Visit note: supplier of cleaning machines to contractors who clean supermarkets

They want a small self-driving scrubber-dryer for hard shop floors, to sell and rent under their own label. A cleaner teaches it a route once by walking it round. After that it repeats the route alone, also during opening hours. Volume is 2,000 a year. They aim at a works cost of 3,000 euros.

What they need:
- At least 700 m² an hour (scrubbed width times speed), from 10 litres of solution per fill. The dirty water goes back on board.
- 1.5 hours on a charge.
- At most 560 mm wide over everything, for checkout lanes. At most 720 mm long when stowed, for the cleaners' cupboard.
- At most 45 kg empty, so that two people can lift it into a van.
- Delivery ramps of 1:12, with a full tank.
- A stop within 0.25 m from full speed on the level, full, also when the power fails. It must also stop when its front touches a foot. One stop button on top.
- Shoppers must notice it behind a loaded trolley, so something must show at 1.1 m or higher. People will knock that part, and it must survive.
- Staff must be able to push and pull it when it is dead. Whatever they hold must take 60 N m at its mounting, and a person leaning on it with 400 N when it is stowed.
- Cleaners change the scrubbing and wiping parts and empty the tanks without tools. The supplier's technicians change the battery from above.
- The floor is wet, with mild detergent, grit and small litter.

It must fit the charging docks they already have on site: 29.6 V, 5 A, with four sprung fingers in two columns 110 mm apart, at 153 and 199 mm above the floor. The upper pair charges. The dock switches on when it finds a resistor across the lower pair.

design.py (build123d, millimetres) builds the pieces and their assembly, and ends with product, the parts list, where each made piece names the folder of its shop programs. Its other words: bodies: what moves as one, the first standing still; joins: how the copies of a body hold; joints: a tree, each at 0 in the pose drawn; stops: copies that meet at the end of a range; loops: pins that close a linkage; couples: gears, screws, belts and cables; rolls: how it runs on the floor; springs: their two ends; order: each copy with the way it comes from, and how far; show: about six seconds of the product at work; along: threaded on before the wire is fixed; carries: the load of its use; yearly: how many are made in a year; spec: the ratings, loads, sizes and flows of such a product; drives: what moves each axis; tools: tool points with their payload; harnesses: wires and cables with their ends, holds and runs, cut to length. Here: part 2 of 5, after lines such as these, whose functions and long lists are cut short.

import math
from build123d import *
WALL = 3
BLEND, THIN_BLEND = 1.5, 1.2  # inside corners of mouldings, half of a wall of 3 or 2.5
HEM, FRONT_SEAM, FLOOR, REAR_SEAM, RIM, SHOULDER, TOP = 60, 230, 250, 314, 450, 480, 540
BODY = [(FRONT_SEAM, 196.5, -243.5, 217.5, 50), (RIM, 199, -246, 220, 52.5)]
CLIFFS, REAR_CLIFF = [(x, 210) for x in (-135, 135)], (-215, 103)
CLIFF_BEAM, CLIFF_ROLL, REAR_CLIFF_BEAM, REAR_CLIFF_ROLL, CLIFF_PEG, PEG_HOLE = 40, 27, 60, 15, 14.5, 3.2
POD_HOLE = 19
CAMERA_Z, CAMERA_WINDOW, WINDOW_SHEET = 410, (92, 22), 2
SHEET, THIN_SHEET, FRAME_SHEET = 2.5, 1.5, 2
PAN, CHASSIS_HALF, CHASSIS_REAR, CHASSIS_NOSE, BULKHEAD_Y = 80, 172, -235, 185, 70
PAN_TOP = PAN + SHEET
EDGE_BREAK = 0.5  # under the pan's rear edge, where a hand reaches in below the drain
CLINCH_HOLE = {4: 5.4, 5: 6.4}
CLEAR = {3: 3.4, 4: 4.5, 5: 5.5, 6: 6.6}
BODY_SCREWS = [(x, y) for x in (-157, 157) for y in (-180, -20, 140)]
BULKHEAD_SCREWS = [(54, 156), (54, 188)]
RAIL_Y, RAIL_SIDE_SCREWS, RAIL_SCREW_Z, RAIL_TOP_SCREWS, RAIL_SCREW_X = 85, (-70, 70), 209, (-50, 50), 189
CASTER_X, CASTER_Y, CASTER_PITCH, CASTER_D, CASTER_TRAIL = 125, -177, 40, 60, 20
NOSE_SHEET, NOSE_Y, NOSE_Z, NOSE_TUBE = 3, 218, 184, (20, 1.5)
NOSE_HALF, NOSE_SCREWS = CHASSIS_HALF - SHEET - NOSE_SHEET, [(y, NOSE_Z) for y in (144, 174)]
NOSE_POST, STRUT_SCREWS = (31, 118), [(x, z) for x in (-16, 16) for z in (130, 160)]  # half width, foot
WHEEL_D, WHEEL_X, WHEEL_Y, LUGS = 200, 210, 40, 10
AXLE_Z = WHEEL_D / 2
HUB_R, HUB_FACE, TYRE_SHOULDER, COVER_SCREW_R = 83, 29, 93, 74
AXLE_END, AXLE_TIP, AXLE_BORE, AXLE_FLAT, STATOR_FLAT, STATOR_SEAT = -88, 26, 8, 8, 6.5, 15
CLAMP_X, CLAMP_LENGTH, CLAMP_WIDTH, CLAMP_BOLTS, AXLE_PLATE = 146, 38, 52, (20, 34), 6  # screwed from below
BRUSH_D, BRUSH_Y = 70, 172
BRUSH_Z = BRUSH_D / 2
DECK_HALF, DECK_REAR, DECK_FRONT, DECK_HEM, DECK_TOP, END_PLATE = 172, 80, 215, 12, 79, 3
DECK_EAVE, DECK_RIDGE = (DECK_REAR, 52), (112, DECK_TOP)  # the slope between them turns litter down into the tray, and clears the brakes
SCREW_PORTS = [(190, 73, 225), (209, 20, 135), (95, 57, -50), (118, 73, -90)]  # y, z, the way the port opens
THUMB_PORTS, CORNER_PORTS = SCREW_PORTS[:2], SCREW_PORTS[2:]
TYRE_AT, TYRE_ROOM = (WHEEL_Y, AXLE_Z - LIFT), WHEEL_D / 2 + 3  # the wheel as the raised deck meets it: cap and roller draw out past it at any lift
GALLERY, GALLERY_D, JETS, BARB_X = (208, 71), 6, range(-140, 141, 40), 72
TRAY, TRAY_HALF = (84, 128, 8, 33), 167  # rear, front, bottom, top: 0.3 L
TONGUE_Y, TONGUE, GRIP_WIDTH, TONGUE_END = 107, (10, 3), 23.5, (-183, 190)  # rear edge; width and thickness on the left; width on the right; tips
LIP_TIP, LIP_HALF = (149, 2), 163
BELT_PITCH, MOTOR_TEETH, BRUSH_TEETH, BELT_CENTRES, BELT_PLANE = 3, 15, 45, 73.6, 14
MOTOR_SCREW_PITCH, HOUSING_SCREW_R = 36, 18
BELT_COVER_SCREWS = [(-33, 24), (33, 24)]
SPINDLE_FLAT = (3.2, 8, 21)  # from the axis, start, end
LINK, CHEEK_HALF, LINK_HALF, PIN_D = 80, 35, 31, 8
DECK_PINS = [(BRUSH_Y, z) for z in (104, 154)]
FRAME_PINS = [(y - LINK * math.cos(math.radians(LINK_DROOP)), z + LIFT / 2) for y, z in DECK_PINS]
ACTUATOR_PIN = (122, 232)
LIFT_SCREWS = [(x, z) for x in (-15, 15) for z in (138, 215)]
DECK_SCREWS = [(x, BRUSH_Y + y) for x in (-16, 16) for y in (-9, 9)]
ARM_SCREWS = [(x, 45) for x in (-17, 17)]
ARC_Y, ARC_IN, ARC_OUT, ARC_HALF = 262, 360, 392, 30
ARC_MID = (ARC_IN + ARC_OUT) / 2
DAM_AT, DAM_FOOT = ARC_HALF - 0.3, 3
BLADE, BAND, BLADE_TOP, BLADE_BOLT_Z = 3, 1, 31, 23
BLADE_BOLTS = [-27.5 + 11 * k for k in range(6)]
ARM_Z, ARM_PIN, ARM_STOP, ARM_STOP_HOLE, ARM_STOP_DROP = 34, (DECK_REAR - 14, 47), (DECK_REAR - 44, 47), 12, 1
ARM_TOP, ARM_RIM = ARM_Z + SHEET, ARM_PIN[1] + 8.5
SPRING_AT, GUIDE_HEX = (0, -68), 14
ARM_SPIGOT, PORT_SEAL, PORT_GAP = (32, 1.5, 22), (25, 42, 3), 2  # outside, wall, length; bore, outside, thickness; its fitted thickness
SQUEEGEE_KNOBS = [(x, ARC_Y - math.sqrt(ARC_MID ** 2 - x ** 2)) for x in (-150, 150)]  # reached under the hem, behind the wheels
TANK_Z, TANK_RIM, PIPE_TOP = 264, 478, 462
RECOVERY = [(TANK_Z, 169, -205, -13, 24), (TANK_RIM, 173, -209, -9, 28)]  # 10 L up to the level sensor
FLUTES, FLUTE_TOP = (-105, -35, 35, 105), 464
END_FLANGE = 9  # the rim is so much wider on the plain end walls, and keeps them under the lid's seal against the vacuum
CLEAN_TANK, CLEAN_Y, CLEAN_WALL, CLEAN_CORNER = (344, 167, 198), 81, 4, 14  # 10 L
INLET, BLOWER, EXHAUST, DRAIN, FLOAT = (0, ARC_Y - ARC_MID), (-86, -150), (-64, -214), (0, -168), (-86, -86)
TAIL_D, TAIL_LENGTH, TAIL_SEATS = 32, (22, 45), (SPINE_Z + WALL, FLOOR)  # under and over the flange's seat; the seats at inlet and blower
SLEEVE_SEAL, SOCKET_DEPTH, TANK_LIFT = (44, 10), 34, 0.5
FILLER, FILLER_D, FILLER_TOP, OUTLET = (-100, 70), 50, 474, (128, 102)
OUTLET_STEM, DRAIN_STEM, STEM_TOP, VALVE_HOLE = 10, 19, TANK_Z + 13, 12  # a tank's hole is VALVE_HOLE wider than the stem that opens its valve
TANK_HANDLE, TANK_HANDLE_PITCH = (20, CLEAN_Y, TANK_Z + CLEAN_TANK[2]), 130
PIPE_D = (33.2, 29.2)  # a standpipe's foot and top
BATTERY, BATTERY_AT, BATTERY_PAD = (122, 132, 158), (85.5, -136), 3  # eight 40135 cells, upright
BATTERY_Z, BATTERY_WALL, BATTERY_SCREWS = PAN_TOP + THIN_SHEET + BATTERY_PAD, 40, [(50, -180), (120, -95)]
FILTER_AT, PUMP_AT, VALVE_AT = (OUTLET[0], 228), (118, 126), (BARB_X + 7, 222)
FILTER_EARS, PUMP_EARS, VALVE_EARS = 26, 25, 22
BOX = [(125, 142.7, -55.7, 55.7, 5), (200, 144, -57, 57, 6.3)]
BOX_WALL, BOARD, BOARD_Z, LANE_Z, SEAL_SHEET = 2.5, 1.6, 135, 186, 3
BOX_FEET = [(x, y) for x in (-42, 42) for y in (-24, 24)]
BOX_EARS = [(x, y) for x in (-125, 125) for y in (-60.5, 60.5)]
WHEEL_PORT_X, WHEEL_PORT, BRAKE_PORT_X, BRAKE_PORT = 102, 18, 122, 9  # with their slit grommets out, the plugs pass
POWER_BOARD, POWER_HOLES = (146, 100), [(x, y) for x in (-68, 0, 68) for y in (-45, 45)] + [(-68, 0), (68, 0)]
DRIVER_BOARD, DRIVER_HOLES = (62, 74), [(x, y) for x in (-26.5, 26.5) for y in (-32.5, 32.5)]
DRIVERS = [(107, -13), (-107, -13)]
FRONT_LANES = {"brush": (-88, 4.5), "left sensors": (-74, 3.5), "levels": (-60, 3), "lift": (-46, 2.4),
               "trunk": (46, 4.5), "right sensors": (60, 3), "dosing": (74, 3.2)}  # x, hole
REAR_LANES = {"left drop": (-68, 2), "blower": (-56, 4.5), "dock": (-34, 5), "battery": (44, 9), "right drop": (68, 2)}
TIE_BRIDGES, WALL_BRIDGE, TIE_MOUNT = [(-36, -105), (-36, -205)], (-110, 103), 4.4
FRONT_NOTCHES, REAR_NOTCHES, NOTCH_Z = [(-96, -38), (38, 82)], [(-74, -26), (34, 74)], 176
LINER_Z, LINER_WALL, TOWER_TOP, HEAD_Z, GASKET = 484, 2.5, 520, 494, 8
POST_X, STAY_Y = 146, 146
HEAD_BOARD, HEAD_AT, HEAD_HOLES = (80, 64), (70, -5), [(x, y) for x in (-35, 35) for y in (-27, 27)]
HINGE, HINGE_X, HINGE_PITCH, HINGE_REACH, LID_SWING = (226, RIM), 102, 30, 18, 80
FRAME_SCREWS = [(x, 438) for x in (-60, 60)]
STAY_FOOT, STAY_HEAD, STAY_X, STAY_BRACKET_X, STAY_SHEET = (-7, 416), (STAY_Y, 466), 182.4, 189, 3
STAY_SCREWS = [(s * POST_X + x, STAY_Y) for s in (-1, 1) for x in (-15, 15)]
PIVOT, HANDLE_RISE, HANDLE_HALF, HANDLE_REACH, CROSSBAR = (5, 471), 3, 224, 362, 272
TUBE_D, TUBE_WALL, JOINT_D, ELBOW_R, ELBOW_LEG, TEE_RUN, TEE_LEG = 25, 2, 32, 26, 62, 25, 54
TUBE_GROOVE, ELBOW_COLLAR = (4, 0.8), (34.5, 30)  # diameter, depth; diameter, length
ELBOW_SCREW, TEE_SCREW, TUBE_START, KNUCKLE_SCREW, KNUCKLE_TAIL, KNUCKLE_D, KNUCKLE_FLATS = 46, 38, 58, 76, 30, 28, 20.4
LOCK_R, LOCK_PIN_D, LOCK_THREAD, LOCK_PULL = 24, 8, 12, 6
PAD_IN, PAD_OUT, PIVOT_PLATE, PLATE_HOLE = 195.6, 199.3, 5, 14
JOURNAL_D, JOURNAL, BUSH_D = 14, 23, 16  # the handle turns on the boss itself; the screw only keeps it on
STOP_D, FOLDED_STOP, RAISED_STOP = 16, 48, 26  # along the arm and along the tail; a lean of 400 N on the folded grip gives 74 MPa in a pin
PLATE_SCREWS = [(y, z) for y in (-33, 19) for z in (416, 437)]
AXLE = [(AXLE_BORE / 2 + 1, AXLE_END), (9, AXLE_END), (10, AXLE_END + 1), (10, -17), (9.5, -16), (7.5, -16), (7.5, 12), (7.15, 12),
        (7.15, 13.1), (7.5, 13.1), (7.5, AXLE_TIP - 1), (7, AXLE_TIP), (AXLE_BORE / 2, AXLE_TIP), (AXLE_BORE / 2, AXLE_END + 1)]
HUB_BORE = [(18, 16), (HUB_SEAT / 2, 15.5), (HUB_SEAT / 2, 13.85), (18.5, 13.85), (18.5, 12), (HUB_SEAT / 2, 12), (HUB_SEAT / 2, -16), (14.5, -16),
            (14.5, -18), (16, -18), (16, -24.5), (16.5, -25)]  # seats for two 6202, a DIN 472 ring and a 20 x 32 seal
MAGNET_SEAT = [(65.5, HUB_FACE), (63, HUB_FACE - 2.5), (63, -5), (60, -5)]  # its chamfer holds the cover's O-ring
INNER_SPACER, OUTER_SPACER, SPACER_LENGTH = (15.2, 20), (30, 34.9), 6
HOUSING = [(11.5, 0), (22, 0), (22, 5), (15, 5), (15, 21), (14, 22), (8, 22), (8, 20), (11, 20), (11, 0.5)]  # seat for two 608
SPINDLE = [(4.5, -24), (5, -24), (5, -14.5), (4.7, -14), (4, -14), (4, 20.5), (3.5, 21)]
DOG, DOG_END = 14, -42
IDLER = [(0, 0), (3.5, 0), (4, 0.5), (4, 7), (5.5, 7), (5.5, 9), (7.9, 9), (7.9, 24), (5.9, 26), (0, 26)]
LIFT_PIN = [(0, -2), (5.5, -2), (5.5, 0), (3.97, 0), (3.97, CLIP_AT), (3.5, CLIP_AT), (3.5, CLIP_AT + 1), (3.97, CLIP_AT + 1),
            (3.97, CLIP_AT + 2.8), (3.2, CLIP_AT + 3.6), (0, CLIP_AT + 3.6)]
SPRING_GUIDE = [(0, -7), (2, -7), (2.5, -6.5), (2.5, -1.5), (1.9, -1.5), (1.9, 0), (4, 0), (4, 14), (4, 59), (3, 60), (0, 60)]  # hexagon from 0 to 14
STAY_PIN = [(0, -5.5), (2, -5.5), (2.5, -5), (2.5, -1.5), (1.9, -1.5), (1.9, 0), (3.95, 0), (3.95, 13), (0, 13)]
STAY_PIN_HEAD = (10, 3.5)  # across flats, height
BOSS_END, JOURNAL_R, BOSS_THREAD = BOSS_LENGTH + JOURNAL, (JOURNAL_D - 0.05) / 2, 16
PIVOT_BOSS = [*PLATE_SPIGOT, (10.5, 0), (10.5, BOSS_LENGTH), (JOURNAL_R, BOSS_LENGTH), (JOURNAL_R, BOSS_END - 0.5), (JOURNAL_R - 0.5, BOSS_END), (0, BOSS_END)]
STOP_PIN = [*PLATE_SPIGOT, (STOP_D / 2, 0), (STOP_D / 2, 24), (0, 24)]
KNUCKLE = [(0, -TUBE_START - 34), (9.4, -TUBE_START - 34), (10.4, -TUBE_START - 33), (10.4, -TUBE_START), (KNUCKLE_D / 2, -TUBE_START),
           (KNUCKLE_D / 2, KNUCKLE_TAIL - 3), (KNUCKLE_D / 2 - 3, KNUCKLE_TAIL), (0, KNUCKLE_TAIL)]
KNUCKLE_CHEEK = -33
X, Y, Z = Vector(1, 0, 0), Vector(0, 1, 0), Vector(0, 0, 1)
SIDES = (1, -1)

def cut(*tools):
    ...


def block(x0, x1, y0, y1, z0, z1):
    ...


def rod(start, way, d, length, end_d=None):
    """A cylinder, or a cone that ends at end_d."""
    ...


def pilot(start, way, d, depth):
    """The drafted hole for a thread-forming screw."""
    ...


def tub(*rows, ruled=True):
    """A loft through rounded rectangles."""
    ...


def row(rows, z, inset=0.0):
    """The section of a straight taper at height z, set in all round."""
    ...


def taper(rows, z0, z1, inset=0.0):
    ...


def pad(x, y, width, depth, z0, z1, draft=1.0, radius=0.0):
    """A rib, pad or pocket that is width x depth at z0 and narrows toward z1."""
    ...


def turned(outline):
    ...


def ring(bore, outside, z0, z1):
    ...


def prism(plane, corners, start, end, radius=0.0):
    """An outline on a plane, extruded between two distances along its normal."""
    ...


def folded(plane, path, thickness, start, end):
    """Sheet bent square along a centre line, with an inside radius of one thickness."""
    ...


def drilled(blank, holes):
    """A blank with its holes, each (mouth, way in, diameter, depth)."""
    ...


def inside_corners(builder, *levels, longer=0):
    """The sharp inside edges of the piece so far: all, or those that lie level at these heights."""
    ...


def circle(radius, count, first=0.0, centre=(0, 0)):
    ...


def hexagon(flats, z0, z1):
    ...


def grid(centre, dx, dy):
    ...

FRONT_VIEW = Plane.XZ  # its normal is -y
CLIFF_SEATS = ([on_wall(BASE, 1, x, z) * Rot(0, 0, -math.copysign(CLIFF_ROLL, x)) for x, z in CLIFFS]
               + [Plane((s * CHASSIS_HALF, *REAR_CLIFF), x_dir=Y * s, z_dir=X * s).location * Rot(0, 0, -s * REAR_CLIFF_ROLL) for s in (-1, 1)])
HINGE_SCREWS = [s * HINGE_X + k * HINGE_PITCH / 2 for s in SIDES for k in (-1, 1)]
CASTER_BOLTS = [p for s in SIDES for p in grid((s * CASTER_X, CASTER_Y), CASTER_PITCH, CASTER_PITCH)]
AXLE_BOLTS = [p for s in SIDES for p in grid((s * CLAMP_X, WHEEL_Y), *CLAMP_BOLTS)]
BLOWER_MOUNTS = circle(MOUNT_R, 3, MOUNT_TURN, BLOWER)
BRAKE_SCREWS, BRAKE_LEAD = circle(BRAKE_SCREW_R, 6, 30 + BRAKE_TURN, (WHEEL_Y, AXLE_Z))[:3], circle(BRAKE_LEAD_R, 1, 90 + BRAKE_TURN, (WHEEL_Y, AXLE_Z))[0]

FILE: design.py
def chassis_blank():
    x, low, high = CHASSIS_HALF - SHEET / 2, PAN + SHEET / 2, FLOOR - SHEET / 2
    with BuildPart() as part:
        add(folded(FRONT_VIEW, [(-148, high), (-x, high), (-x, low), (x, low), (x, high), (148, high)], SHEET, -CHASSIS_NOSE, -CHASSIS_REAR))
        cut(prism(Plane.YZ, [(BULKHEAD_Y, 70), (200, 70), (200, 172), (130, 172), (BULKHEAD_Y, 100)], -200, 200))
        cut(*[prism(Plane.YZ, [(y, 115), (y + 80, 115), (y + 80, 215), (y, 215)], -200, 200, 15) for y in (-205, -100)])
        side_holes = ([(WHEEL_Y, AXLE_Z, 21), (*BRAKE_LEAD, 12), (*REAR_CLIFF, POD_HOLE)]
                      + [(*tuple((CLIFF_SEATS[2] * Pos(0, CLIFF_PEG)).position)[1:], PEG_HOLE)]
                      + [(y, z, CLEAR[5]) for y, z in BULKHEAD_SCREWS + NOSE_SCREWS] + [(y, z, CLINCH_HOLE[4]) for y, z in BRAKE_SCREWS]
                      + [(RAIL_Y + y, RAIL_SCREW_Z, CLEAR[4]) for y in RAIL_SIDE_SCREWS])
        cut(*[rod((-200, y, z), X, d, 400) for y, z, d in side_holes])
        for places, d in ((CASTER_BOLTS, CLINCH_HOLE[5]), (AXLE_BOLTS, CLEAR[6]), (BOX_FEET, CLINCH_HOLE[4]),
                          (BLOWER_MOUNTS + BATTERY_SCREWS, CLEAR[4]), ([INLET], 48), ([EXHAUST], 31)):
            cut(*[rod((x, y, PAN), Z, d, SHEET) for x, y in places])
        cut(*[rod((x, y, FLOOR), -Z, CLINCH_HOLE[5], SHEET) for x, y in BODY_SCREWS])
        cut(*[pad(x + s * 4, y, 3, 7, PAN, PAN_TOP, 0, 1) for x, y in TIE_BRIDGES for s in SIDES])
        cut(*[Plane.YZ * pad(WALL_BRIDGE[0], WALL_BRIDGE[1] + s * 4, 7, 3, -200, 200, 0, 1) for s in SIDES])
        cut(pad(*SPRING_AT, 9.5, 17, PAN, PAN_TOP, 0, 4))  # for the squeegee spring's guide
    return part.part


def make_chassis():
    with BuildPart() as part:
        add(chassis_blank())
        cut(prism(Plane.YZ, [(CHASSIS_REAR, PAN), (CHASSIS_REAR + EDGE_BREAK, PAN), (CHASSIS_REAR, PAN + EDGE_BREAK)], -CHASSIS_HALF, CHASSIS_HALF))
    return part.part


DOSING_SCREWS = ([(FILTER_AT[0] + s * FILTER_EARS, FILTER_AT[1]) for s in SIDES] + [(PUMP_AT[0], PUMP_AT[1] + s * PUMP_EARS) for s in SIDES]
                 + [(VALVE_AT[0] - VALVE_EARS, VALVE_AT[1] + s * 8) for s in SIDES])


def make_bulkhead():
    x, y = CHASSIS_HALF - 1.5 * SHEET, BULKHEAD_Y - SHEET / 2
    with BuildPart() as part:
        add(folded(Plane.XY, [(-x, 44), (-x, y), (x, y), (x, 44)], SHEET, 88, FLOOR - 8))
        cut(*[block(s * 160, s * 175, 40, 75, 80, 144) for s in SIDES])
        cut(*[FRONT_VIEW * pad((a + b) / 2, LANE_Z, b - a + 2, 30, -80, -60, 0, 6) for a, b in FRONT_NOTCHES])
        cut(FRONT_VIEW * pad(-100, 128, 90, 46, -80, -60, 0, 10))
        cut(*[rod((-200, y, z), X, CLINCH_HOLE[5], 400) for y, z in BULKHEAD_SCREWS])
        cut(*[rod((x, BULKHEAD_Y, z), -Y, CLINCH_HOLE[5], SHEET) for x, z in LIFT_SCREWS])
        cut(*[rod((x, BULKHEAD_Y, z), -Y, CLINCH_HOLE[4], SHEET) for x, z in DOSING_SCREWS])
    return part.part


def make_nose_frame():
    """A square tube across the chassis' nose. Its cheeks and its post are welded on."""
    size, wall = NOSE_TUBE
    with BuildPart() as part:
        with BuildSketch(Plane.YZ):
            RectangleRounded(size, size, 2 * wall)
            RectangleRounded(size - 2 * wall, size - 2 * wall, wall, mode=Mode.SUBTRACT)
        extrude(amount=NOSE_HALF, both=True)
    return part.part


def make_nose_cheek():
    """Sketched in (y, z). The large hole drains the tube when it is plated."""
    rear, front = NOSE_SCREWS[0][0] - 10, NOSE_Y
    holes = [((y, z, 0), Z, CLINCH_HOLE[5], NOSE_SHEET) for y, z in NOSE_SCREWS] + [((front - NOSE_TUBE[0] / 2, NOSE_Z, 0), Z, 10, NOSE_SHEET)]
    return drilled(pad((rear + front) / 2, NOSE_Z, front - rear, NOSE_TUBE[0] + 8, 0, NOSE_SHEET, 0, 3), holes)


def make_nose_post():
    half, foot = NOSE_POST
    x, y, rear = half - SHEET / 2, NOSE_Y - SHEET / 2, NOSE_Y - NOSE_TUBE[0]
    with BuildPart() as part:
        add(folded(Plane.XY, [(-x, rear), (-x, y), (x, y), (x, rear)], SHEET, foot, NOSE_Z - NOSE_TUBE[0] / 2))
        cut(*[rod((x, NOSE_Y, z), -Y, CLINCH_HOLE[5], SHEET) for x, z in STRUT_SCREWS])
    return part.part


def pin_holes(pins, half=CHEEK_HALF, d=PIN_D):
    """Through both cheeks, in line."""
    return [((half, y, z), -X, d, 2 * half + 4) for y, z in pins]


def make_shell_rail():
    top = FRONT_SEAM - WALL
    with BuildPart() as part:
        add(folded(FRONT_VIEW, [(SHEET / 2, RAIL_SCREW_Z - 9), (SHEET / 2, top - SHEET / 2), (25, top - SHEET / 2)], SHEET, -82, 82))
        cut(*[rod((0, y, RAIL_SCREW_Z), X, CLINCH_HOLE[4], SHEET) for y in RAIL_SIDE_SCREWS])
        cut(*[rod((RAIL_SCREW_X - CHASSIS_HALF, y, top), -Z, CLINCH_HOLE[4], SHEET) for y in RAIL_TOP_SCREWS])
    return part.part


def axle_block_section():
    height = AXLE_Z - PAN_TOP
    with BuildSketch() as sketch:
        with Locations((0, (height + AXLE_FLAT - 0.5) / 2)):
            RectangleRounded(CLAMP_WIDTH, height + AXLE_FLAT - 0.5, 1)
        with Locations((0, height + 10.15)):
            SlotCenterToCenter(20, 20.3, rotation=90, mode=Mode.SUBTRACT)
    return sketch.sketch


AXLE_BLOCK_HOLES = [((x, y, 0), Z, CLEAR[6], 26) for x, y in grid((0, 0), *CLAMP_BOLTS)]


def make_axle_block():
    with BuildPart() as part:
        extrude(Plane.YZ * axle_block_section(), amount=CLAMP_LENGTH / 2, both=True)
    return drilled(part.part, AXLE_BLOCK_HOLES)


AXLE_PLATE_HOLES = [((x, y, 0), Z, 6, AXLE_PLATE) for x, y in grid((0, 0), *CLAMP_BOLTS)]


def axle_plate_blank():
    return pad(0, 0, CLAMP_LENGTH, CLAMP_WIDTH, 0, AXLE_PLATE, 0, 3)


def make_axle_plate():
    return drilled(axle_plate_blank(), AXLE_PLATE_HOLES)


def caster_corner(z0, z1):
    """Room for the right castor's nuts under the battery."""
    return pad(CASTER_X + 10, CASTER_Y - 10, CASTER_PITCH + 36, CASTER_PITCH + 36, z0, z1, 0, 6)


def make_battery_tray():
    """The pack drops between its four walls, and the cushion under the hatch holds it down."""
    (x, y), low, high = BATTERY_AT, PAN_TOP + THIN_SHEET / 2, PAN_TOP + BATTERY_WALL
    wide, long = ((size + 1 + THIN_SHEET) / 2 for size in BATTERY[:2])
    with BuildPart() as part:
        add(pad(x, y, 2 * wide - 3 * THIN_SHEET, 2 * long - 3 * THIN_SHEET, PAN_TOP, PAN_TOP + THIN_SHEET, 0, 3))
        for s, start, end in ((-1, -50, 50), (1, 0, 50)):
            add(folded(FRONT_VIEW, [(x, low), (x + s * wide, low), (x + s * wide, high)], THIN_SHEET, -y - end, -y - start))
        for s, start, end in ((-1, -50, 0), (1, -50, 50)):
            add(folded(Plane.YZ, [(y, low), (y + s * long, low), (y + s * long, high)], THIN_SHEET, x + start, x + end))
        cut(caster_corner(PAN, high), *[rod((*at, PAN_TOP), Z, CLINCH_HOLE[4], THIN_SHEET) for at in BATTERY_SCREWS])
    return part.part


def circuit_board(size, holes):
    with BuildPart() as part:
        with BuildSketch():
            Rectangle(*size)
            with Locations(holes):
                Circle(1.6, mode=Mode.SUBTRACT)
        extrude(amount=BOARD)
    return part.part


def make_power_board():
    return circuit_board(POWER_BOARD, POWER_HOLES)


def make_wheel_driver():
    return circuit_board(DRIVER_BOARD, DRIVER_HOLES)


def make_head_board():
    return circuit_board(HEAD_BOARD, HEAD_HOLES)


def make_battery_pad():
    with BuildPart() as part:
        add(pad(*BATTERY_AT, BATTERY[0] - 4, BATTERY[1] - 4, 0, BATTERY_PAD, 0, 6))
        cut(caster_corner(0, BATTERY_PAD), *[rod((*at, 0), Z, 10, BATTERY_PAD) for at in BATTERY_SCREWS])
    return part.part


def box_notches():
    return [pad((a + b) / 2, end * 110, b - a + 2, 130, BOX[1][0] + 5, NOTCH_Z, 3) for end, notches in ((1, FRONT_NOTCHES), (-1, REAR_NOTCHES)) for a, b in notches]


BOARD_SCREWS = POWER_HOLES + [(cx + x, cy + y) for cx, cy in DRIVERS for x, y in DRIVER_HOLES]


def make_control_box():
    bottom, top = BOX[0][0], BOX[1][0]
    with BuildPart() as part:
        add(tub(*BOX))
        fillet(part.edges().group_by(Axis.Z)[0], THIN_BLEND + BOX_WALL)
        add([rod((x, y, top), -Z, 8.4, 10, 8) for x, y in BOX_EARS])
        add([rod((x, y, bottom), -Z, 22, bottom - PAN_TOP, 17) for x, y in BOX_FEET])
        cut(taper(BOX, bottom + BOX_WALL, top + 1, BOX_WALL))
        for x, y in BOX_FEET:
            cut(rod((x, y, bottom + BOX_WALL), -Z, 17.3, bottom - PAN_TOP, 12.3), rod((x, y, PAN_TOP), Z, CLEAR[4], 5))
        add([rod((x, y, bottom + 1), Z, 6.4, BOARD_Z - bottom - 1, 6) for x, y in BOARD_SCREWS])
        fillet(inside_corners(part, bottom, bottom + BOX_WALL, PAN_TOP + BOX_WALL), THIN_BLEND)
        cut(*[pilot((x, y, BOARD_Z), -Z, 2.3, 8.5) for x, y in BOARD_SCREWS])
        cut(*[rod((x, y, top), -Z, 2.8, 10) for x, y in BOX_EARS])
        cut(*[rod((s * x, WHEEL_Y, bottom), Z, d, BOX_WALL) for s in SIDES for x, d in ((WHEEL_PORT_X, WHEEL_PORT), (BRAKE_PORT_X, BRAKE_PORT))])
        cut(*box_notches())
    return part.part


def make_box_cover():
    x, z = BOX[1][1] + 1.5 * THIN_SHEET, THIN_SHEET / 2
    with BuildPart() as part:
        add(folded(FRONT_VIEW, [(-x, -10), (-x, z), (x, z), (x, -10)], THIN_SHEET, -66, 66))
        cut(*[rod((x, y, 0), Z, 4, THIN_SHEET) for x, y in BOX_EARS])
    return part.part


def cable_seal(notches, lanes):
    """A rubber comb across the box's notches; each cable is pressed down its slit into a hole."""
    left, right = notches[0][0] - 8, notches[-1][1] + 8
    with BuildPart() as part:
        with BuildSketch():
            with Locations(((left + right) / 2, -1.5)):
                RectangleRounded(right - left, 32, 1)
            for x, d in lanes.values():
                with Locations((x, 0)):
                    Circle(d / 2, mode=Mode.SUBTRACT)
                    Rectangle(d / 3, 15, align=(Align.CENTER, Align.MIN), mode=Mode.SUBTRACT)
        extrude(amount=SEAL_SHEET)
    return part.part


def make_front_seal():
    return cable_seal(FRONT_NOTCHES, FRONT_LANES)


def make_rear_seal():
    return cable_seal(REAR_NOTCHES, REAR_LANES)


FRONT_FRAME_NUTS = FRAME_SCREWS + [(x, RIM - HINGE_REACH) for x in HINGE_SCREWS]
CAMERA_SHELF, CAMERA_SCREWS = -20, [(x, -16) for x in (-22, 22)]


def make_front_frame():
    """Backs the hinges and carries the camera; it lies on the inside of the front wall."""
    with BuildPart() as part:
        add(folded(Plane.YZ, [(RIM - 3 - CAMERA_Z, -1), (CAMERA_SHELF - 1, -1), (CAMERA_SHELF - 1, -24)], FRAME_SHEET, -128, 128))
        cut(pad(0, 0, *CAMERA_WINDOW, 1, -3, 0, 6))
        cut(*[rod((x, z - CAMERA_Z, 0), -Z, CLINCH_HOLE[5], FRAME_SHEET) for x, z in FRONT_FRAME_NUTS])
        cut(*[rod((x, CAMERA_SHELF, z), -Y, CLEAR[4], FRAME_SHEET) for x, z in CAMERA_SCREWS])
    return part.part


def make_stay_bracket():
    """A cross member that takes both stays to the lid's front posts."""
    x, top, (y, z) = STAY_BRACKET_X + STAY_SHEET / 2, LINER_Z - STAY_SHEET / 2, STAY_HEAD
    with BuildPart() as part:
        add(folded(FRONT_VIEW, [(-x, z - 9), (-x, top), (x, top), (x, z - 9)], STAY_SHEET, -y - 20, -y + 16))
        add(folded(Plane.YZ, [(y, top), (y - 22, top), (y - 22, z)], STAY_SHEET, -172, 172))
        cut(rod((-200, y, z), X, CLINCH_HOLE[5], 400), *[rod((s * POST_X, y, LINER_Z), -Z, 12, STAY_SHEET) for s in SIDES])
        cut(*[rod((x, y, LINER_Z), -Z, CLEAR[4], STAY_SHEET) for x, y in STAY_SCREWS])
    return part.part


# ======== Wheels

AXLE_NOTCH = (CLAMP_X - WHEEL_X - CLAMP_LENGTH / 2 - 0.2, CLAMP_X - WHEEL_X + CLAMP_LENGTH / 2 + 0.2)


def make_axle():
    with BuildPart() as part:
        add(turned(AXLE))
        cut(block(-10, 10, AXLE_FLAT, 11, *AXLE_NOTCH), block(-10, 10, STATOR_FLAT, 11, STATOR_SEAT, AXLE_TIP))
    return part.part


def brake_splines(grow=0.0):
    """Six on the hub's boss, each with a lead-in; the brake's disc floats on them"""
    with BuildPart() as part:
        add(pad(22.5, 0, 7 + 2 * grow, 6 + 2 * grow, -15, -25, 1.5))
        chamfer(part.edges().group_by(Axis.Z)[0], 0.9)
    return [part.part.rotate(Axis.Z, 60 * k) for k in range(6)]


def hub_casting():
    """The hub as it leaves the die, with stock on its seats"""
    with BuildPart() as part:
        add(turned([(15.4, -25), (21.2, -25), (21.6, -17), (22.6, -16), (64.5, -16), (66.5, -14), (67.6, 24), (68.6, 25), (77.8, 25), (78.8, 24), (79.6, 0),
                    (HUB_R + 0.4, 0), (HUB_R + 1, HUB_FACE + 0.5), (62.6, HUB_FACE + 0.5), (61.4, -10.5), (60, -12), (23.5, -12), (22.3, -10.8), (21.3, 16),
                    (17.1, 16), (16.2, -15.5), (14, -15.5), (14, -18.5), (15.1, -18.5)]))
        add([rod((x, y, 26), -Z, 8, 5, 7.4) for x, y in circle(COVER_SCREW_R, 5, 90)])
        add(brake_splines())
    return part.part


HUB_HOLES = [((x, y, HUB_FACE), -Z, 4, 10) for x, y in circle(COVER_SCREW_R, 5, 90)]


def make_hub():
    with BuildPart() as part:
        add(hub_casting())
        cut(turned([(0, 16), *HUB_BORE, (0, -25)]), turned([(60, HUB_FACE), *MAGNET_SEAT]))
        cut(ring(2 * HUB_R, 180, -1, 31), ring(100, 180, HUB_FACE, 31))
    return drilled(part.part, HUB_HOLES)


def lugs(grow, reach):
    """The round-ended tread lugs, or with grow the scallops that they stand in."""
    with BuildPart() as part:
        with BuildSketch(Plane.XZ.offset(HUB_R + 4)):
            with BuildLine():
                arc = CenterArc((0, 10), 13 + grow, 10, 160)
                Polyline(arc @ 1, (-15 - grow, 0), (15 + grow, 0), arc @ 0)
            make_face()
        extrude(amount=reach)
    return [part.part.rotate(Axis.Z, 360 * k / LUGS) for k in range(LUGS)]


def make_tyre():
    with BuildPart() as part:
        add(turned([(HUB_R, 0), (110, 0), (110, 7), (TYRE_SHOULDER, 7), (TYRE_SHOULDER - 0.5, HUB_FACE - 1), (HUB_R, HUB_FACE - 1)]))
        add(lugs(0, 18))
        add(turned([(0, 0), (WHEEL_D / 2 - 1, 0), (WHEEL_D / 2, 1), (WHEEL_D / 2, 40), (0, 40)]), mode=Mode.INTERSECT)
    return part.part


def make_wheel_cover():
    r, z = TYRE_SHOULDER, HUB_FACE
    with BuildPart() as part:
        add(turned([(0, z + 2.5), (38, z + 2.5), (42, z), (59.8, z), (60, z - 3), (62.6, z - 3), (62.8, z), (r - 1, z), (r - 0.2, z - 0.8), (r + 0.5, 7.5),
                    (r + 3.4, 7.5), (r + 2.8, z + 1), (r + 0.8, z + 3), (43, z + 3), (40, z + 5), (0, z + 5)]))
        cut(*lugs(0.8, 18))
        cut(*[rod((x, y, z), Z, CLEAR[4], 3) for x, y in circle(COVER_SCREW_R, 5, 90)])
        cut(*[pad(0, -COVER_SCREW_R + 3, 44, 16, z + 3.5, z + 2, 20, 7).rotate(Axis.Z, 72 * k) for k in range(5)])
    return part.part


def make_inner_spacer():
    return ring(*INNER_SPACER, 0, SPACER_LENGTH)


def make_outer_spacer():
    return ring(*OUTER_SPACER, 0, SPACER_LENGTH)


# ======== Brush deck and lift

def brush_hood_section():
    with BuildSketch() as sketch:
        Polygon((DECK_REAR, DECK_HEM), (DECK_REAR + WALL, DECK_HEM), (DECK_REAR + WALL, DECK_EAVE[1] - 1.4), (DECK_RIDGE[0] + 1.1, DECK_TOP - WALL),
                (DECK_FRONT - WALL, DECK_TOP - WALL), (DECK_FRONT - WALL, DECK_HEM), (DECK_FRONT, DECK_HEM), (DECK_FRONT, DECK_TOP), DECK_RIDGE, DECK_EAVE, align=None)
        fillet(sketch.vertices(), 1)
        with Locations((GALLERY[0], GALLERY[1] + 0.5)):
            RectangleRounded(12, 13, 3)
        with Locations(GALLERY):
            Circle(GALLERY_D / 2, mode=Mode.SUBTRACT)
        for y, z, way in SCREW_PORTS:
            with Locations(Location((y, z), way)):
                Circle(4.2)
                Circle(1.65, mode=Mode.SUBTRACT)
                Polygon((0, 0), (3.9, -2.1), (4.5, 0), (3.9, 2.1), align=None, mode=Mode.SUBTRACT)
    return sketch.sketch


JET_WAY = Z.rotate(Axis.X, -45)
HOOD_NUT_HOLES = ([((x, y, DECK_TOP), -Z, CLINCH_HOLE[5], 3.5) for x, y in DECK_SCREWS] + [((x, DECK_REAR, z), Y, CLINCH_HOLE[5], 3.5) for x, z in ARM_SCREWS])
JET_HOLES = [(Vector(x, *GALLERY) - JET_WAY * 7.3, JET_WAY, 1, 5.5) for x in JETS]
BARB_HOLE = ((BARB_X, GALLERY[0], DECK_TOP), -Z, 5, 8)
THUMB_HOLES = [((DECK_HALF, y, z), -X, 4, 12) for y, z, _ in THUMB_PORTS]


def make_brush_hood():
    with BuildPart() as part:
        extrude(Plane.YZ * brush_hood_section(), amount=DECK_HALF, both=True)
    return drilled(part.part, HOOD_NUT_HOLES + JET_HOLES + THUMB_HOLES + [BARB_HOLE])


END_OUTLINE = [(DECK_REAR - 1, DECK_HEM), (DECK_FRONT + 1, DECK_HEM), (DECK_FRONT + 1, DECK_TOP + 2), (DECK_RIDGE[0], DECK_TOP + 2), (DECK_REAR - 1, DECK_EAVE[1] + 1)]

def make_drive_plate():
    """In the drive's frame: x rearward from the brush axis, y up, z out to the left."""
    with BuildPart() as part:
        with BuildSketch() as sketch:
            Polygon(*[(BRUSH_Y - y, z - BRUSH_Z) for y, z in END_OUTLINE[::-1]], align=None)
            fillet(sketch.vertices(), 4)
            with Locations((0, BELT_CENTRES / 2)):
                SlotCenterToCenter(BELT_CENTRES, 56, rotation=90)  # its round foot is the belt cover's skid
            Circle(9.5, mode=Mode.SUBTRACT)
            with Locations(circle(HOUSING_SCREW_R, 3, 90)):
                Circle(CLEAR[3] / 2, mode=Mode.SUBTRACT)
            with Locations((0, BELT_CENTRES)):  # the motor slides up to tension the belt
                SlotCenterToCenter(4, 18.5, rotation=90, mode=Mode.SUBTRACT)
                with GridLocations(MOTOR_SCREW_PITCH, 0, 2, 1):
                    SlotCenterToCenter(4, CLEAR[4], rotation=90, mode=Mode.SUBTRACT)
            with Locations([(BRUSH_Y - y, z - BRUSH_Z) for y, z, _ in SCREW_PORTS]):
                Circle(CLEAR[4] / 2, mode=Mode.SUBTRACT)
            with Locations(BELT_COVER_SCREWS):
                Circle(CLINCH_HOLE[4] / 2, mode=Mode.SUBTRACT)
            with Locations((BRUSH_Y - TONGUE_Y - TONGUE[0] / 2, TRAY[3] - TONGUE[1] / 2 - BRUSH_Z)):
                Rectangle(TONGUE[0] + 2, TONGUE[1] + 0.4, mode=Mode.SUBTRACT)
        extrude(amount=END_PLATE)
    return part.part


HOUSING_HOLES = [((x, y, 0), Z, 3, 6.5) for x, y in circle(HOUSING_SCREW_R, 3, 90)]


def make_spindle_housing():
    return drilled(turned(HOUSING), HOUSING_HOLES)


def make_spindle():
    with BuildPart() as part:
        add(hexagon(DOG, DOG_END, SPINDLE[0][1]))
        add(turned([(0, SPINDLE[0][1]), *SPINDLE[1:], (0, SPINDLE[-1][1])]))
        cut(block(-5, 5, SPINDLE_FLAT[0], 5, *SPINDLE_FLAT[1:]))
    return part.part


def make_idler():
    return turned(IDLER)


def make_belt_cover():
    with BuildPart() as part:
        add(pad(0, BELT_CENTRES / 2, 54, BELT_CENTRES + 54, 0, 22, 1, 26))
        fillet(part.edges().group_by(Axis.Z)[-1], 3)
        add([pad(x - math.copysign(2, x), y, 15, 11, 0, 2.5, 1, 4) for x, y in BELT_COVER_SCREWS])
        cut(pad(0, BELT_CENTRES / 2, 50, BELT_CENTRES + 50, 0, 20, 1, 24))
        fillet(inside_corners(part, 20), 1)
        cut(*[rod((x, y, 0), Z, CLEAR[4], 3) for x, y in BELT_COVER_SCREWS])
    return part.part


PULL_TAB = (16, -10, 24, 88)  # its centre from the brush axis, x forward and y up; height, length


def make_idler_cap():
    """x forward from the brush axis, y up, z out to the right."""
    rear, front, bottom, top = DECK_RIDGE[0] - BRUSH_Y, DECK_FRONT - BRUSH_Y, DECK_HEM - BRUSH_Z, DECK_TOP - BRUSH_Z + 1
    x, y, height, length = PULL_TAB
    with BuildPart() as part:
        add(pad((rear + front) / 2, (top + bottom) / 2, front - rear + 2, top - bottom, 0, END_PLATE, 1, 4))
        cut(rod((TYRE_AT[0] - BRUSH_Y, TYRE_AT[1] - BRUSH_Z, 0), Z, 2 * TYRE_ROOM, END_PLATE, 2 * TYRE_ROOM + 0.1))
        with BuildPart() as tab:
            add(pad(x, y, 4.4, height, 1, length, 0.55))
            fillet(tab.edges().group_by(Axis.Z)[-1].filter_by(Axis.X), 7)
        add(prism(Plane.XZ, [(x - 12, 1), (x, 1), (x, length - 4), (x - 6, length - 10)], -y - 1.2, -y + 1.2) & pad(x, y, 60, 2.4, 1, length, 0.5))
        add(rod((0, 0, 0), -Z, 28.4, 8, 28))
        cut(turned([(0, -8), (11.5, -8), (11.15, -7.6), (11.05, 0), (0, 0)]))  # seat for a 608
        fillet(inside_corners(part, longer=2), 0.9)  # all that there is room for under tab and bearing
        add([pad(10.5, 0, 3, 4, 0, -1, 5).rotate(Axis.Z, 60 * k) for k in range(6)])  # its outer ring stops on these
        add([rod((x, y, 0), -Z, 2, 7, 1.9) for x, y in circle(11.95, 6)])  # ribs that centre it
        cut(*[rod((y - BRUSH_Y, z - BRUSH_Z, 0), Z, CLEAR[4], END_PLATE) for y, z, _ in THUMB_PORTS])
        add([pad(-8, DECK_TOP - WALL - BRUSH_Z - 1.3, 36, 2.4, 0, -4, 5), pad(front - WALL - 1.3, 18, 2.4, 16, 0, -4, 5)])  # lips that locate it in the hood
    return part.part


def make_corner_plate():
    """It closes the end of the hood that lies behind the right wheel. The idler cap shuts the tray's grip into its slot. Sketched in (y, z)."""
    with BuildPart() as part:
        with BuildSketch() as sketch:
            Polygon(*END_OUTLINE, align=None)
            with Locations(TYRE_AT):
                Circle(TYRE_ROOM - 0.5, mode=Mode.INTERSECT)
            fillet([corner for corner in sketch.vertices() if abs(corner.Y - TYRE_AT[1]) > 1], 2)
            with Locations([(y, z) for y, z, _ in CORNER_PORTS]):
                Circle(CLEAR[4] / 2, mode=Mode.SUBTRACT)
            with Locations((TONGUE_Y - 0.3, TRAY[3] - TONGUE[1] / 2)):
                Rectangle(2 * GRIP_WIDTH, TONGUE[1] + 0.4, align=(Align.MIN, Align.CENTER), mode=Mode.SUBTRACT)
        extrude(amount=END_PLATE)
    return part.part


def make_debris_tray():
    """It hangs behind the roller by a tongue at each end; the right one is its grip."""
    rear, front, bottom, top = TRAY
    with BuildPart() as part:
        add(pad(0, (rear + front) / 2, 2 * TRAY_HALF, front - rear, top, bottom, 2, 4))
        for tip, width in zip(TONGUE_END, (TONGUE[0], GRIP_WIDTH)):
            root, shoulder = math.copysign(TRAY_HALF - 3, tip), math.copysign(DECK_HALF - 0.5, tip)
            add(pad((root + shoulder) / 2, TONGUE_Y + width, abs(shoulder - root), 10, top, top - TONGUE[1], 1, 1))
            add(pad((root + tip) / 2, TONGUE_Y + width / 2, abs(tip - root), width, top, top - TONGUE[1], 1, 2))
        cut(pad(0, (rear + front) / 2, 2 * TRAY_HALF - 4, front - rear - 4, top, bottom + 2, 2, 2))
    return part.part


def tray_lip_section():
    """Its jaws grip the tray's front wall. Its flap skims the floor, and the brush sweeps litter up it."""
    front, top, (y, z) = TRAY[1], TRAY[3], LIP_TIP
    with BuildSketch() as sketch:
        Polygon((front - 4, top + 2), (front - 4, top - 7), (front - 2, top - 7), (front - 2, top), (front, top), (front - 0.5, top - 7), (front + 1.5, top - 7),
                (front + 1.5, top - 2.5), (y - 1.5, z - 1), (y, z), (front + 1.5, top + 2), align=None)
        fillet(sketch.vertices().group_by(Axis.Y)[-1], 1)
    return sketch.sketch


def make_tray_lip():
    with BuildPart() as part:
        extrude(Plane.YZ * tray_lip_section(), amount=LIP_HALF, both=True)
    return part.part


LIFT_BRACKET_HOLES = pin_holes(FRAME_PINS + [ACTUATOR_PIN])
DECK_CHEEK_HOLES = [((CHEEK_HALF, 0, z), -X, PIN_D, SHEET + 4) for _, z in DECK_PINS]
LINK_HOLES = pin_holes([(0, 0), (LINK, 0)], LINK_HALF, 10)


def lift_bracket_blank():
    x, y = CHEEK_HALF - SHEET / 2, BULKHEAD_Y + SHEET / 2
    nose, (pin_y, pin_z) = FRAME_PINS[0][0] + 10, ACTUATOR_PIN
    with BuildPart() as part:
        add(folded(Plane.XY, [(-x, pin_y + 11), (-x, y), (x, y), (x, pin_y + 11)], SHEET, FRAME_PINS[0][1] - 11, pin_z + 11))
        cut(prism(Plane.YZ, [(nose, 90), (150, 90), (150, pin_z + 10), (nose, 182)], -50, 50))
        cut(*[rod((x, BULKHEAD_Y, z), Y, CLEAR[5], SHEET) for x, z in LIFT_SCREWS])
    return part.part


def make_lift_bracket():
    return drilled(lift_bracket_blank(), LIFT_BRACKET_HOLES)


def deck_cheek_blank():
    x, z, top = CHEEK_HALF - SHEET / 2, DECK_TOP + SHEET / 2, DECK_PINS[1][1] + 11
    with BuildPart() as part:
        add(folded(FRONT_VIEW, [(6, z), (x, z), (x, top)], SHEET, -19, 19))
        cut(*[prism(Plane.YZ, [(s * 19.2, 104), (s * 10, top + 1), (s * 20, top + 1)], 0, 50) for s in SIDES])
        cut(*[rod((x, y - BRUSH_Y, DECK_TOP), Z, CLEAR[5], SHEET) for x, y in DECK_SCREWS])
    return part.part


def make_deck_cheek():
    return drilled(deck_cheek_blank(), DECK_CHEEK_HOLES)


def lift_link_blank():
    x = LINK_HALF - SHEET / 2
    with BuildPart() as part:
        add(folded(FRONT_VIEW, [(-x, 0), (-x, 15), (x, 15), (x, 0)], SHEET, -30, -6))
        for side in (-LINK_HALF, LINK_HALF - SHEET):
            with BuildSketch(Plane.YZ.offset(side)), Locations((LINK / 2, 0)):
                SlotCenterToCenter(LINK, 20)
            extrude(amount=SHEET)
    return part.part


def make_lift_link():
    return drilled(lift_link_blank(), LINK_HOLES)


def make_lift_pin():
    return turned(LIFT_PIN)


# ======== Squeegee

def arm_bracket_blank():
    """A fork on the back of the brush hood, for the squeegee arm's pivot and its stop."""
    x, y, tip = CHEEK_HALF - SHEET / 2, DECK_REAR - SHEET / 2, ARM_STOP[0] - 8
    with BuildPart() as part:
        add(folded(Plane.XY, [(-x, tip), (-x, y), (x, y), (x, tip)], SHEET, ARM_Z, ARM_RIM))
        cut(*[rod((x, DECK_REAR, z), -Y, CLEAR[5], SHEET) for x, z in ARM_SCREWS])
    return part.part


ARM_BRACKET_HOLES = pin_holes([ARM_PIN, ARM_STOP])
ARM_HOLES = pin_holes([ARM_PIN], LINK_HALF, 10) + pin_holes([(ARM_STOP[0], ARM_STOP[1] - ARM_STOP_DROP)], LINK_HALF, ARM_STOP_HOLE)


def make_arm_bracket():
    return drilled(arm_bracket_blank(), ARM_BRACKET_HOLES)


def squeegee_arm_blank():
    """A trailing channel with a curved crosshead. The squeegee is clamped flat under that, which sets its pitch."""
    x, z, flat, tail = LINK_HALF - SHEET / 2, ARM_Z + SHEET / 2, LINK_HALF - 2 * SHEET, SPRING_AT[1] - 8
    with BuildPart() as part:
        add(folded(FRONT_VIEW, [(-x, ARM_RIM), (-x, z), (x, z), (x, ARM_RIM)], SHEET, -ARM_PIN[0] - 8, -tail))
        cut(prism(Plane.YZ, [(ARM_STOP[0] - 6, ARM_RIM), (tail, ARM_RIM), (tail, ARM_Z + 15)], -50, 50))
        add(Pos(0, ARC_Y) * swept_arc([(ARC_IN, ARM_Z), (ARC_OUT, ARM_Z), (ARC_OUT, ARM_TOP), (ARC_IN, ARM_TOP)], ARC_HALF - 4.5))
        add(pad(0, INLET[1] + 12, 2 * flat, 72, ARM_Z, ARM_TOP, 0, 6))
        cut(rod((*INLET, ARM_Z), Z, ARM_SPIGOT[0] - 2 * ARM_SPIGOT[1], SHEET), rod((*SPRING_AT, ARM_Z), Z, CLINCH_HOLE[5], SHEET))
        cut(*[rod((x, y, ARM_Z), Z, CLEAR[5], SHEET) for x, y in SQUEEGEE_KNOBS])
    return part.part


def make_squeegee_arm():
    return drilled(squeegee_arm_blank(), ARM_HOLES)


def make_arm_spigot():
    d, wall, length = ARM_SPIGOT
    return ring(d - 2 * wall, d, 0, length)


def make_port_seal():
    return ring(*PORT_SEAL[:2], 0, PORT_SEAL[2])


def swept_arc(section, half_angle):
    """A section (radius, z) swept round the squeegee's centre, to both sides of -y."""
    with BuildPart() as part:
        with BuildSketch(Plane.XZ.rotated((0, 0, -90 - half_angle))):
            Polygon(*section, align=None)
        revolve(axis=Axis.Z, revolution_arc=2 * half_angle)
    return part.part


def on_arc(radius, angle, z):
    """A place on the squeegee's arc whose z looks outward."""
    way = (-Y).rotate(Axis.Z, angle)
    return Plane(way * radius + Z * z, x_dir=Z.cross(way), z_dir=way).location


def blade_bolt_holes(radius, depth, d=CLEAR[4]):
    return [(p.position, -Plane(p).z_dir, d, depth) for p in (on_arc(radius, a, BLADE_BOLT_Z) for a in BLADE_BOLTS)]


def squeegee_moulding():
    bosses = [(x, y - ARC_Y) for x, y in SQUEEGEE_KNOBS]
    with BuildPart() as part:
        add(swept_arc([(ARC_IN, 14), (ARC_OUT, 14), (ARC_OUT - 0.2, 32), (ARC_OUT - 2.8, 32), (ARC_OUT - 3.1, 17), (ARC_IN + 3.1, 17),
                       (ARC_IN + 2.8, 32), (ARC_IN + 0.2, 32)], DAM_AT))
        add([pad(0, -ARC_MID, 2.4, 29, 16, 31).rotate(Axis.Z, a + s * 0.75) for a in BLADE_BOLTS for s in SIDES])
        for s in SIDES:  # end walls, and the dams that close the suction channel
            add([pad(0, -ARC_MID, 3.4, 31.9, 14, z, 0.6).rotate(Axis.Z, s * DAM_AT) for z in (DAM_FOOT, 32)])
        fillet(inside_corners(part, longer=3).filter_by(lambda edge: edge.bounding_box().min.Z > 16), THIN_BLEND)
        fillet(inside_corners(part, 14, longer=10), THIN_BLEND)
        add([pad(x, -ARC_MID + 1, 2.6, 22, 16, ARM_Z) for x in (-24, 24)])
        add([rod((x, y, 16), Z, 12.4, ARM_Z - 16, 12) for x, y in bosses])
        fillet(inside_corners(part, 17).filter_by(GeomType.CIRCLE), THIN_BLEND)
        cut(*[pilot((x, y, ARM_Z), -Z, 5.86, 16) for x, y in bosses])
        add(rod((0, -ARC_MID, 16), Z, 31.2, ARM_Z - PORT_GAP - 16, 30.8))
        cut(rod((0, -ARC_MID, 14), Z, 25.4, ARM_Z - 14, 24.8))
    return part.part


FRAME_HOLES = blade_bolt_holes(ARC_OUT, ARC_OUT - ARC_IN + 1)


def make_squeegee_frame():
    return drilled(squeegee_moulding(), FRAME_HOLES)


def curved_strip(radius, thickness, bottom, hole=CLEAR[4]):
    section = [(radius, bottom), (radius + thickness, bottom), (radius + thickness, BLADE_TOP), (radius, BLADE_TOP)]
    return drilled(swept_arc(section, ARC_HALF), blade_bolt_holes(radius + thickness, thickness + 1, hole))


STRIPS = {"rear blade": (ARC_OUT, BLADE, 0), "rear band": (ARC_OUT + BLADE, BAND, 15),
          "front blade": (ARC_IN - BLADE, BLADE, 0), "front band": (ARC_IN - BLADE - BAND, BAND, 15)}
BLADE_NOTCHES, BLADE_NOTCH = range(-24, 25, 8), (5, 6)


def make_rear_blade():
    return curved_strip(*STRIPS["rear blade"])


def make_front_blade():
    """Its notches let water and air into the channel."""
    with BuildPart() as part:
        add(curved_strip(*STRIPS["front blade"]))
        cut(*[pad(0, -ARC_IN, BLADE_NOTCH[0], 12, -1, BLADE_NOTCH[1], 0).rotate(Axis.Z, a) for a in BLADE_NOTCHES])
    return part.part


def make_rear_band():
    return curved_strip(*STRIPS["rear band"], CLINCH_HOLE[4])  # for the blade screws' nuts


def make_front_band():
    return curved_strip(*STRIPS["front band"])


def make_spring_guide():
    with BuildPart() as part:
        add([turned(SPRING_GUIDE), hexagon(GUIDE_HEX, 0, SPRING_GUIDE[7][1])])
    return part.part


# ======== Tanks

def pipe_d(z):
    return PIPE_D[0] + (PIPE_D[1] - PIPE_D[0]) * (z - TANK_Z) / (PIPE_TOP - TANK_Z)


def pipe_seat(at, z0, z1, grow=0.0):
    """The standpipe's taper between two heights."""
    return rod((*at, z0), Z, pipe_d(z0) + grow, z1 - z0, pipe_d(z1) + grow)


def flutes(grow):
    """They stiffen the long walls against the vacuum."""
    return [pad(x, y + out * 10, 22 + 2 * grow, 44 + 2 * grow, TANK_Z - 1, FLUTE_TOP + grow, 1.1, 6 + grow) for x in FLUTES for y, out in zip(RECOVERY[0][2:4], (-1, 1))]


def port_socket(at, grow=0.0):
    """The foot of a standpipe: a seat for the sleeve seal, and over it room for the hose tail."""
    r, depth, neck = SLEEVE_SEAL[0] / 2 + grow, SLEEVE_SEAL[1] + grow, TAIL_D / 2 + 1.5 + grow
    return Pos(*at, TANK_Z) * turned([(0, 0), (r + 0.1, 0), (r - 0.1, depth), (neck + 0.4, depth), (neck, SOCKET_DEPTH + grow), (0, SOCKET_DEPTH + grow)])


def make_recovery_tank():
    """It lifts straight off its two hose tails, and its drain valve shuts as it leaves the probe."""
    rim = [row(RECOVERY, z, -WALL) for z in (TANK_RIM - WALL, TANK_RIM)]
    with BuildPart() as part:
        add([tub(*RECOVERY), tub(*[(z, half + END_FLANGE, *rest) for z, half, *rest in rim])])
        fillet(part.edges().group_by(Axis.Z)[0], 5)
        cut(*flutes(0))
        with BuildPart(mode=Mode.SUBTRACT) as room:
            add(taper(RECOVERY, TANK_Z + WALL, TANK_RIM + 1, WALL))
            fillet(room.edges().group_by(Axis.Z)[0], 2)
            cut(*flutes(WALL))
        for at in (INLET, BLOWER):
            add([pipe_seat(at, TANK_Z + 1, PIPE_TOP), port_socket(at, WALL)])
            cut(rod((*at, TANK_Z), Z, 27.8, PIPE_TOP - TANK_Z, 23.8), port_socket(at))
        cut(rod((*DRAIN, TANK_Z), Z, DRAIN_STEM + VALVE_HOLE, WALL))
    return part.part


def clean_tank_skin(inset=0.0):
    width, depth, height = (size - 2 * inset for size in CLEAN_TANK)
    with BuildPart() as part:
        with Locations((0, CLEAN_Y, TANK_Z + CLEAN_TANK[2] / 2)):
            Box(width, depth, height)
        fillet(part.edges(), CLEAN_CORNER - inset)
        cut(*[rod((x, CLEAN_Y + s * (CLEAN_TANK[1] / 2 + 25), TANK_Z - 1), Z, 60 + 2 * inset, 220) for x in (-55, 55) for s in SIDES])
        with BuildPart() as neck:
            add(rod((*FILLER, 440), Z, 76 - 2 * inset, FILLER_TOP - 440 - inset))
            fillet(neck.edges().sort_by(Axis.Z)[-1], 7 - inset)
        fillet(part.faces().filter_by(Plane.XY).sort_by(Axis.Z)[-2].inner_wires()[0].edges(), 3 + inset)
    return part.part


CLEAN_TANK_HOLES = [((*FILLER, FILLER_TOP), -Z, FILLER_D, 7), ((*OUTLET, TANK_Z), Z, OUTLET_STEM + VALVE_HOLE, 7),
                    *[(Vector(TANK_HANDLE) + X * s * TANK_HANDLE_PITCH / 2, -Z, 10, 7) for s in SIDES]]


def make_clean_tank():
    with BuildPart() as part:
        add(clean_tank_skin())
        cut(clean_tank_skin(CLEAN_WALL))
    return drilled(part.part, CLEAN_TANK_HOLES)


def make_filler_cap():
    """A soft vented bung with a grip bar."""
    r = FILLER_D / 2
    with BuildPart() as part:
        add(turned([(0, -12), (r - 1.2, -12), (r + 0.3, -10), (r + 0.6, 0), (r + 6, 0), (r + 6, 2.5), (r - 2.3, 2.5), (r - 2.7, -9.5), (0, -9.5)]))
        add(pad(0, 0, 2 * r - 3, 2.6, -10, 2))
        cut(rod((0, 10, -12), Z, 1.5, 3))
    return part.part


HEAD = (FLOAT[0], (FLOAT[1] + BLOWER[1]) / 2, 58, FLOAT[1] - BLOWER[1] + 58)  # x, y, width, length
HEAD_TOP, CAGE_D, CAGE_DEPTH, BALL_D = 478, 46, 62, 36


def make_float_head():
    """The duct from the float's seat to the blower's standpipe."""
    with BuildPart() as part:
        add(pad(*HEAD, HEAD_TOP, PIPE_TOP, 1, 28))
        cut(pad(*HEAD[:2], HEAD[2] - 4, HEAD[3] - 4, HEAD_TOP, PIPE_TOP + 2, 1, 26))
        add([rod((*BLOWER, PIPE_TOP), -Z, 34.4, 18, 33.8), rod((*FLOAT, PIPE_TOP), -Z, CAGE_D + 4.4, 3, CAGE_D + 4.2)])
        cut(pipe_seat(BLOWER, PIPE_TOP - 18, PIPE_TOP, -0.06), rod((*FLOAT, PIPE_TOP), -Z, CAGE_D, 3, CAGE_D + 0.1))
        cut(*[rod((*at, PIPE_TOP), Z, 24, 2) for at in (BLOWER, FLOAT)])
    return part.part


def make_head_cover():
    with BuildPart() as part:
        add([pad(0, 0, *HEAD[2:], 0, 2, 1, 28), pad(0, 0, HEAD[2] - 4.2, HEAD[3] - 4.2, 0, -2, 2, 25.9)])
        cut(pad(0, 0, HEAD[2] - 7.4, HEAD[3] - 7.4, -2, 0, 2, 24.3))
    return part.part


def cage_slots():
    return [prism(Plane.XZ, [(-5, 8 - CAGE_DEPTH), (5, 8 - CAGE_DEPTH), (8, 5), (-8, 5)], 15, 90).rotate(Axis.Z, 45 + 90 * k) for k in range(4)]


def make_float_cage():
    r = CAGE_D / 2
    with BuildPart() as part:
        add(turned([(6, -CAGE_DEPTH), (r - 1.2, -CAGE_DEPTH), (r, 0), (r - 2, 0), (r - 3.2, 2 - CAGE_DEPTH), (6, 2 - CAGE_DEPTH)]))
        cut(*cage_slots())
    return part.part


BASKET, BASKET_SIZE, BASKET_Y = (PIPE_TOP - 22, TANK_RIM - 4), (100, 169), sum(RECOVERY[1][2:4]) / 2 - INLET[1]


def basket_skin(inset):
    return pad(0, BASKET_Y, *(size - 2 * inset for size in BASKET_SIZE), BASKET[1], BASKET[0] + inset, 1.1, 10 - inset)


def make_debris_basket():
    """It hangs on the end of the inlet standpipe, and struts the tank's long walls against the vacuum."""
    bottom = BASKET[0]
    with BuildPart() as part:
        add(basket_skin(0))
        cut(basket_skin(2))
        add(pipe_seat((0, 0), bottom + 1, PIPE_TOP + 2, 4))
        cut(pipe_seat((0, 0), bottom, PIPE_TOP, 0.1), rod((0, 0, PIPE_TOP), Z, 24, 2))
        with BuildSketch(Plane.XY.offset(bottom)):
            with Locations([(x, y) for x in range(-36, 37, 12) for y in range(-60, 73, 12) if math.hypot(x, y) > 23]):
                Circle(2.5)
        extrude(amount=2, mode=Mode.SUBTRACT)
    return part.part


# ======== Handle and flag

HANDLE = Pos(0, *PIVOT) * Rot(-HANDLE_RISE, 0, 0)
STOP_GAP = (KNUCKLE_D + STOP_D) / 2
STOP_PINS = [tuple((HANDLE * Pos(0, -y, -z)).position)[1:] for y, z in ((FOLDED_STOP, STOP_GAP), (STOP_GAP, RAISED_STOP))]


def make_pivot_plate():
    """Sketched in (y, z)."""
    with BuildPart() as part:
        with BuildSketch() as sketch:
            Polygon((-42, 407), (28, 407), (28, 452), (22, 506), (-34, 506), (-40, 472), (-57, 460), (-57, 442), (-42, 428), align=None)
            fillet(sketch.vertices(), 8)
            with Locations(PLATE_SCREWS):
                Circle(CLEAR[5] / 2, mode=Mode.SUBTRACT)
            with Locations(PIVOT, *STOP_PINS):
                Circle(PLATE_HOLE / 2, mode=Mode.SUBTRACT)
            with Locations(circle(LOCK_R, 4, 90 - HANDLE_RISE, PIVOT)[:2]):  # the handle locks upright and folded
                Circle(LOCK_PIN_D / 2 + 0.15, mode=Mode.SUBTRACT)
        extrude(amount=PIVOT_PLATE)
    return part.part


def backing_plate_blank():
    """It lies on the leaning inside of the wall, with its origin on the stay's pin"""
    with BuildPart() as part:
        with BuildSketch():
            with Locations((0, 10.5)):
                RectangleRounded(70, 39, 4)
        extrude(amount=PIVOT_PLATE)
    return part.part


WALL_LEAN = math.degrees(math.atan((BODY[1][1] - BODY[0][1]) / (RIM - FRONT_SEAM)))
BACKING_HOLES = [((y - STAY_FOOT[0], z - STAY_FOOT[1], 0), Z.rotate(Axis.X, WALL_LEAN), 5, PIVOT_PLATE + 2) for y, z in PLATE_SCREWS + [STAY_FOOT]]


def make_backing_plate():
    return drilled(backing_plate_blank(), BACKING_HOLES)


def make_pivot_boss():
    floor = BOSS_END - BOSS_THREAD
    with BuildPart() as part:
        add(turned(PIVOT_BOSS))
        cut(turned([(0, BOSS_END), (0, floor - 6.6), (3.4, floor - 5.4), (3.4, floor), (4, floor), (4, BOSS_END)]))  # M8
    return part.part


def make_stop_pin():
    return turned(STOP_PIN)


def make_stay_pin():
    shoulder = STAY_PIN[-1][1]
    with BuildPart() as part:
        add([turned(STAY_PIN), hexagon(STAY_PIN_HEAD[0], shoulder, shoulder + STAY_PIN_HEAD[1])])
    return part.part


KNUCKLE_HOLES = [((KNUCKLE_FLATS / 2, 0, 0), -X, BUSH_D, KNUCKLE_FLATS), ((0, KNUCKLE[2][0], -KNUCKLE_SCREW), -Y, 5, 24),
                 ((KNUCKLE_FLATS / 2, 0, -LOCK_R), -X, LOCK_THREAD, KNUCKLE_FLATS + 4)]  # the lock fits either knuckle


def make_knuckle():
    with BuildPart() as part:
        add(turned(KNUCKLE))
        cut(*[block(s * KNUCKLE_FLATS / 2, s * 15, -15, 15, KNUCKLE_CHEEK, KNUCKLE_TAIL) for s in SIDES])
    return drilled(part.part, KNUCKLE_HOLES)


def screw_pairs(places):
    """Pilot holes in the top and the bottom of a tube that lies along x."""
    return [((x, 0, s * TUBE_D / 2), Z * -s, 2.8, 3) for x in places for s in SIDES]


TUBES = {"side arm": (TUBE_START, HANDLE_REACH - ELBOW_R - 1, screw_pairs([CROSSBAR, HANDLE_REACH - ELBOW_SCREW]) + [((KNUCKLE_SCREW, 0, -TUBE_D / 2), Z, CLEAR[5], 3)]),
         "grip bar": (ELBOW_R + 1 - HANDLE_HALF, HANDLE_HALF - ELBOW_R - 1, screw_pairs([s * (HANDLE_HALF - ELBOW_SCREW) for s in SIDES])),
         "crossbar": (13 - HANDLE_HALF, HANDLE_HALF - 13, screw_pairs([s * (HANDLE_HALF - TEE_SCREW) for s in SIDES]))}


def handle_section():
    """An extruded tube with four grooves along it."""
    d, depth = TUBE_GROOVE
    with BuildSketch() as sketch:
        Circle(TUBE_D / 2)
        Circle(TUBE_D / 2 - TUBE_WALL, mode=Mode.SUBTRACT)
        with PolarLocations((TUBE_D + d) / 2 - depth, 4, 45):
            Circle(d / 2, mode=Mode.SUBTRACT)
    return sketch.sketch


def handle_tube(start, end, holes):
    with BuildPart() as part:
        extrude(Plane.YZ.offset(start) * handle_section(), amount=end - start)
    return drilled(part.part, holes)
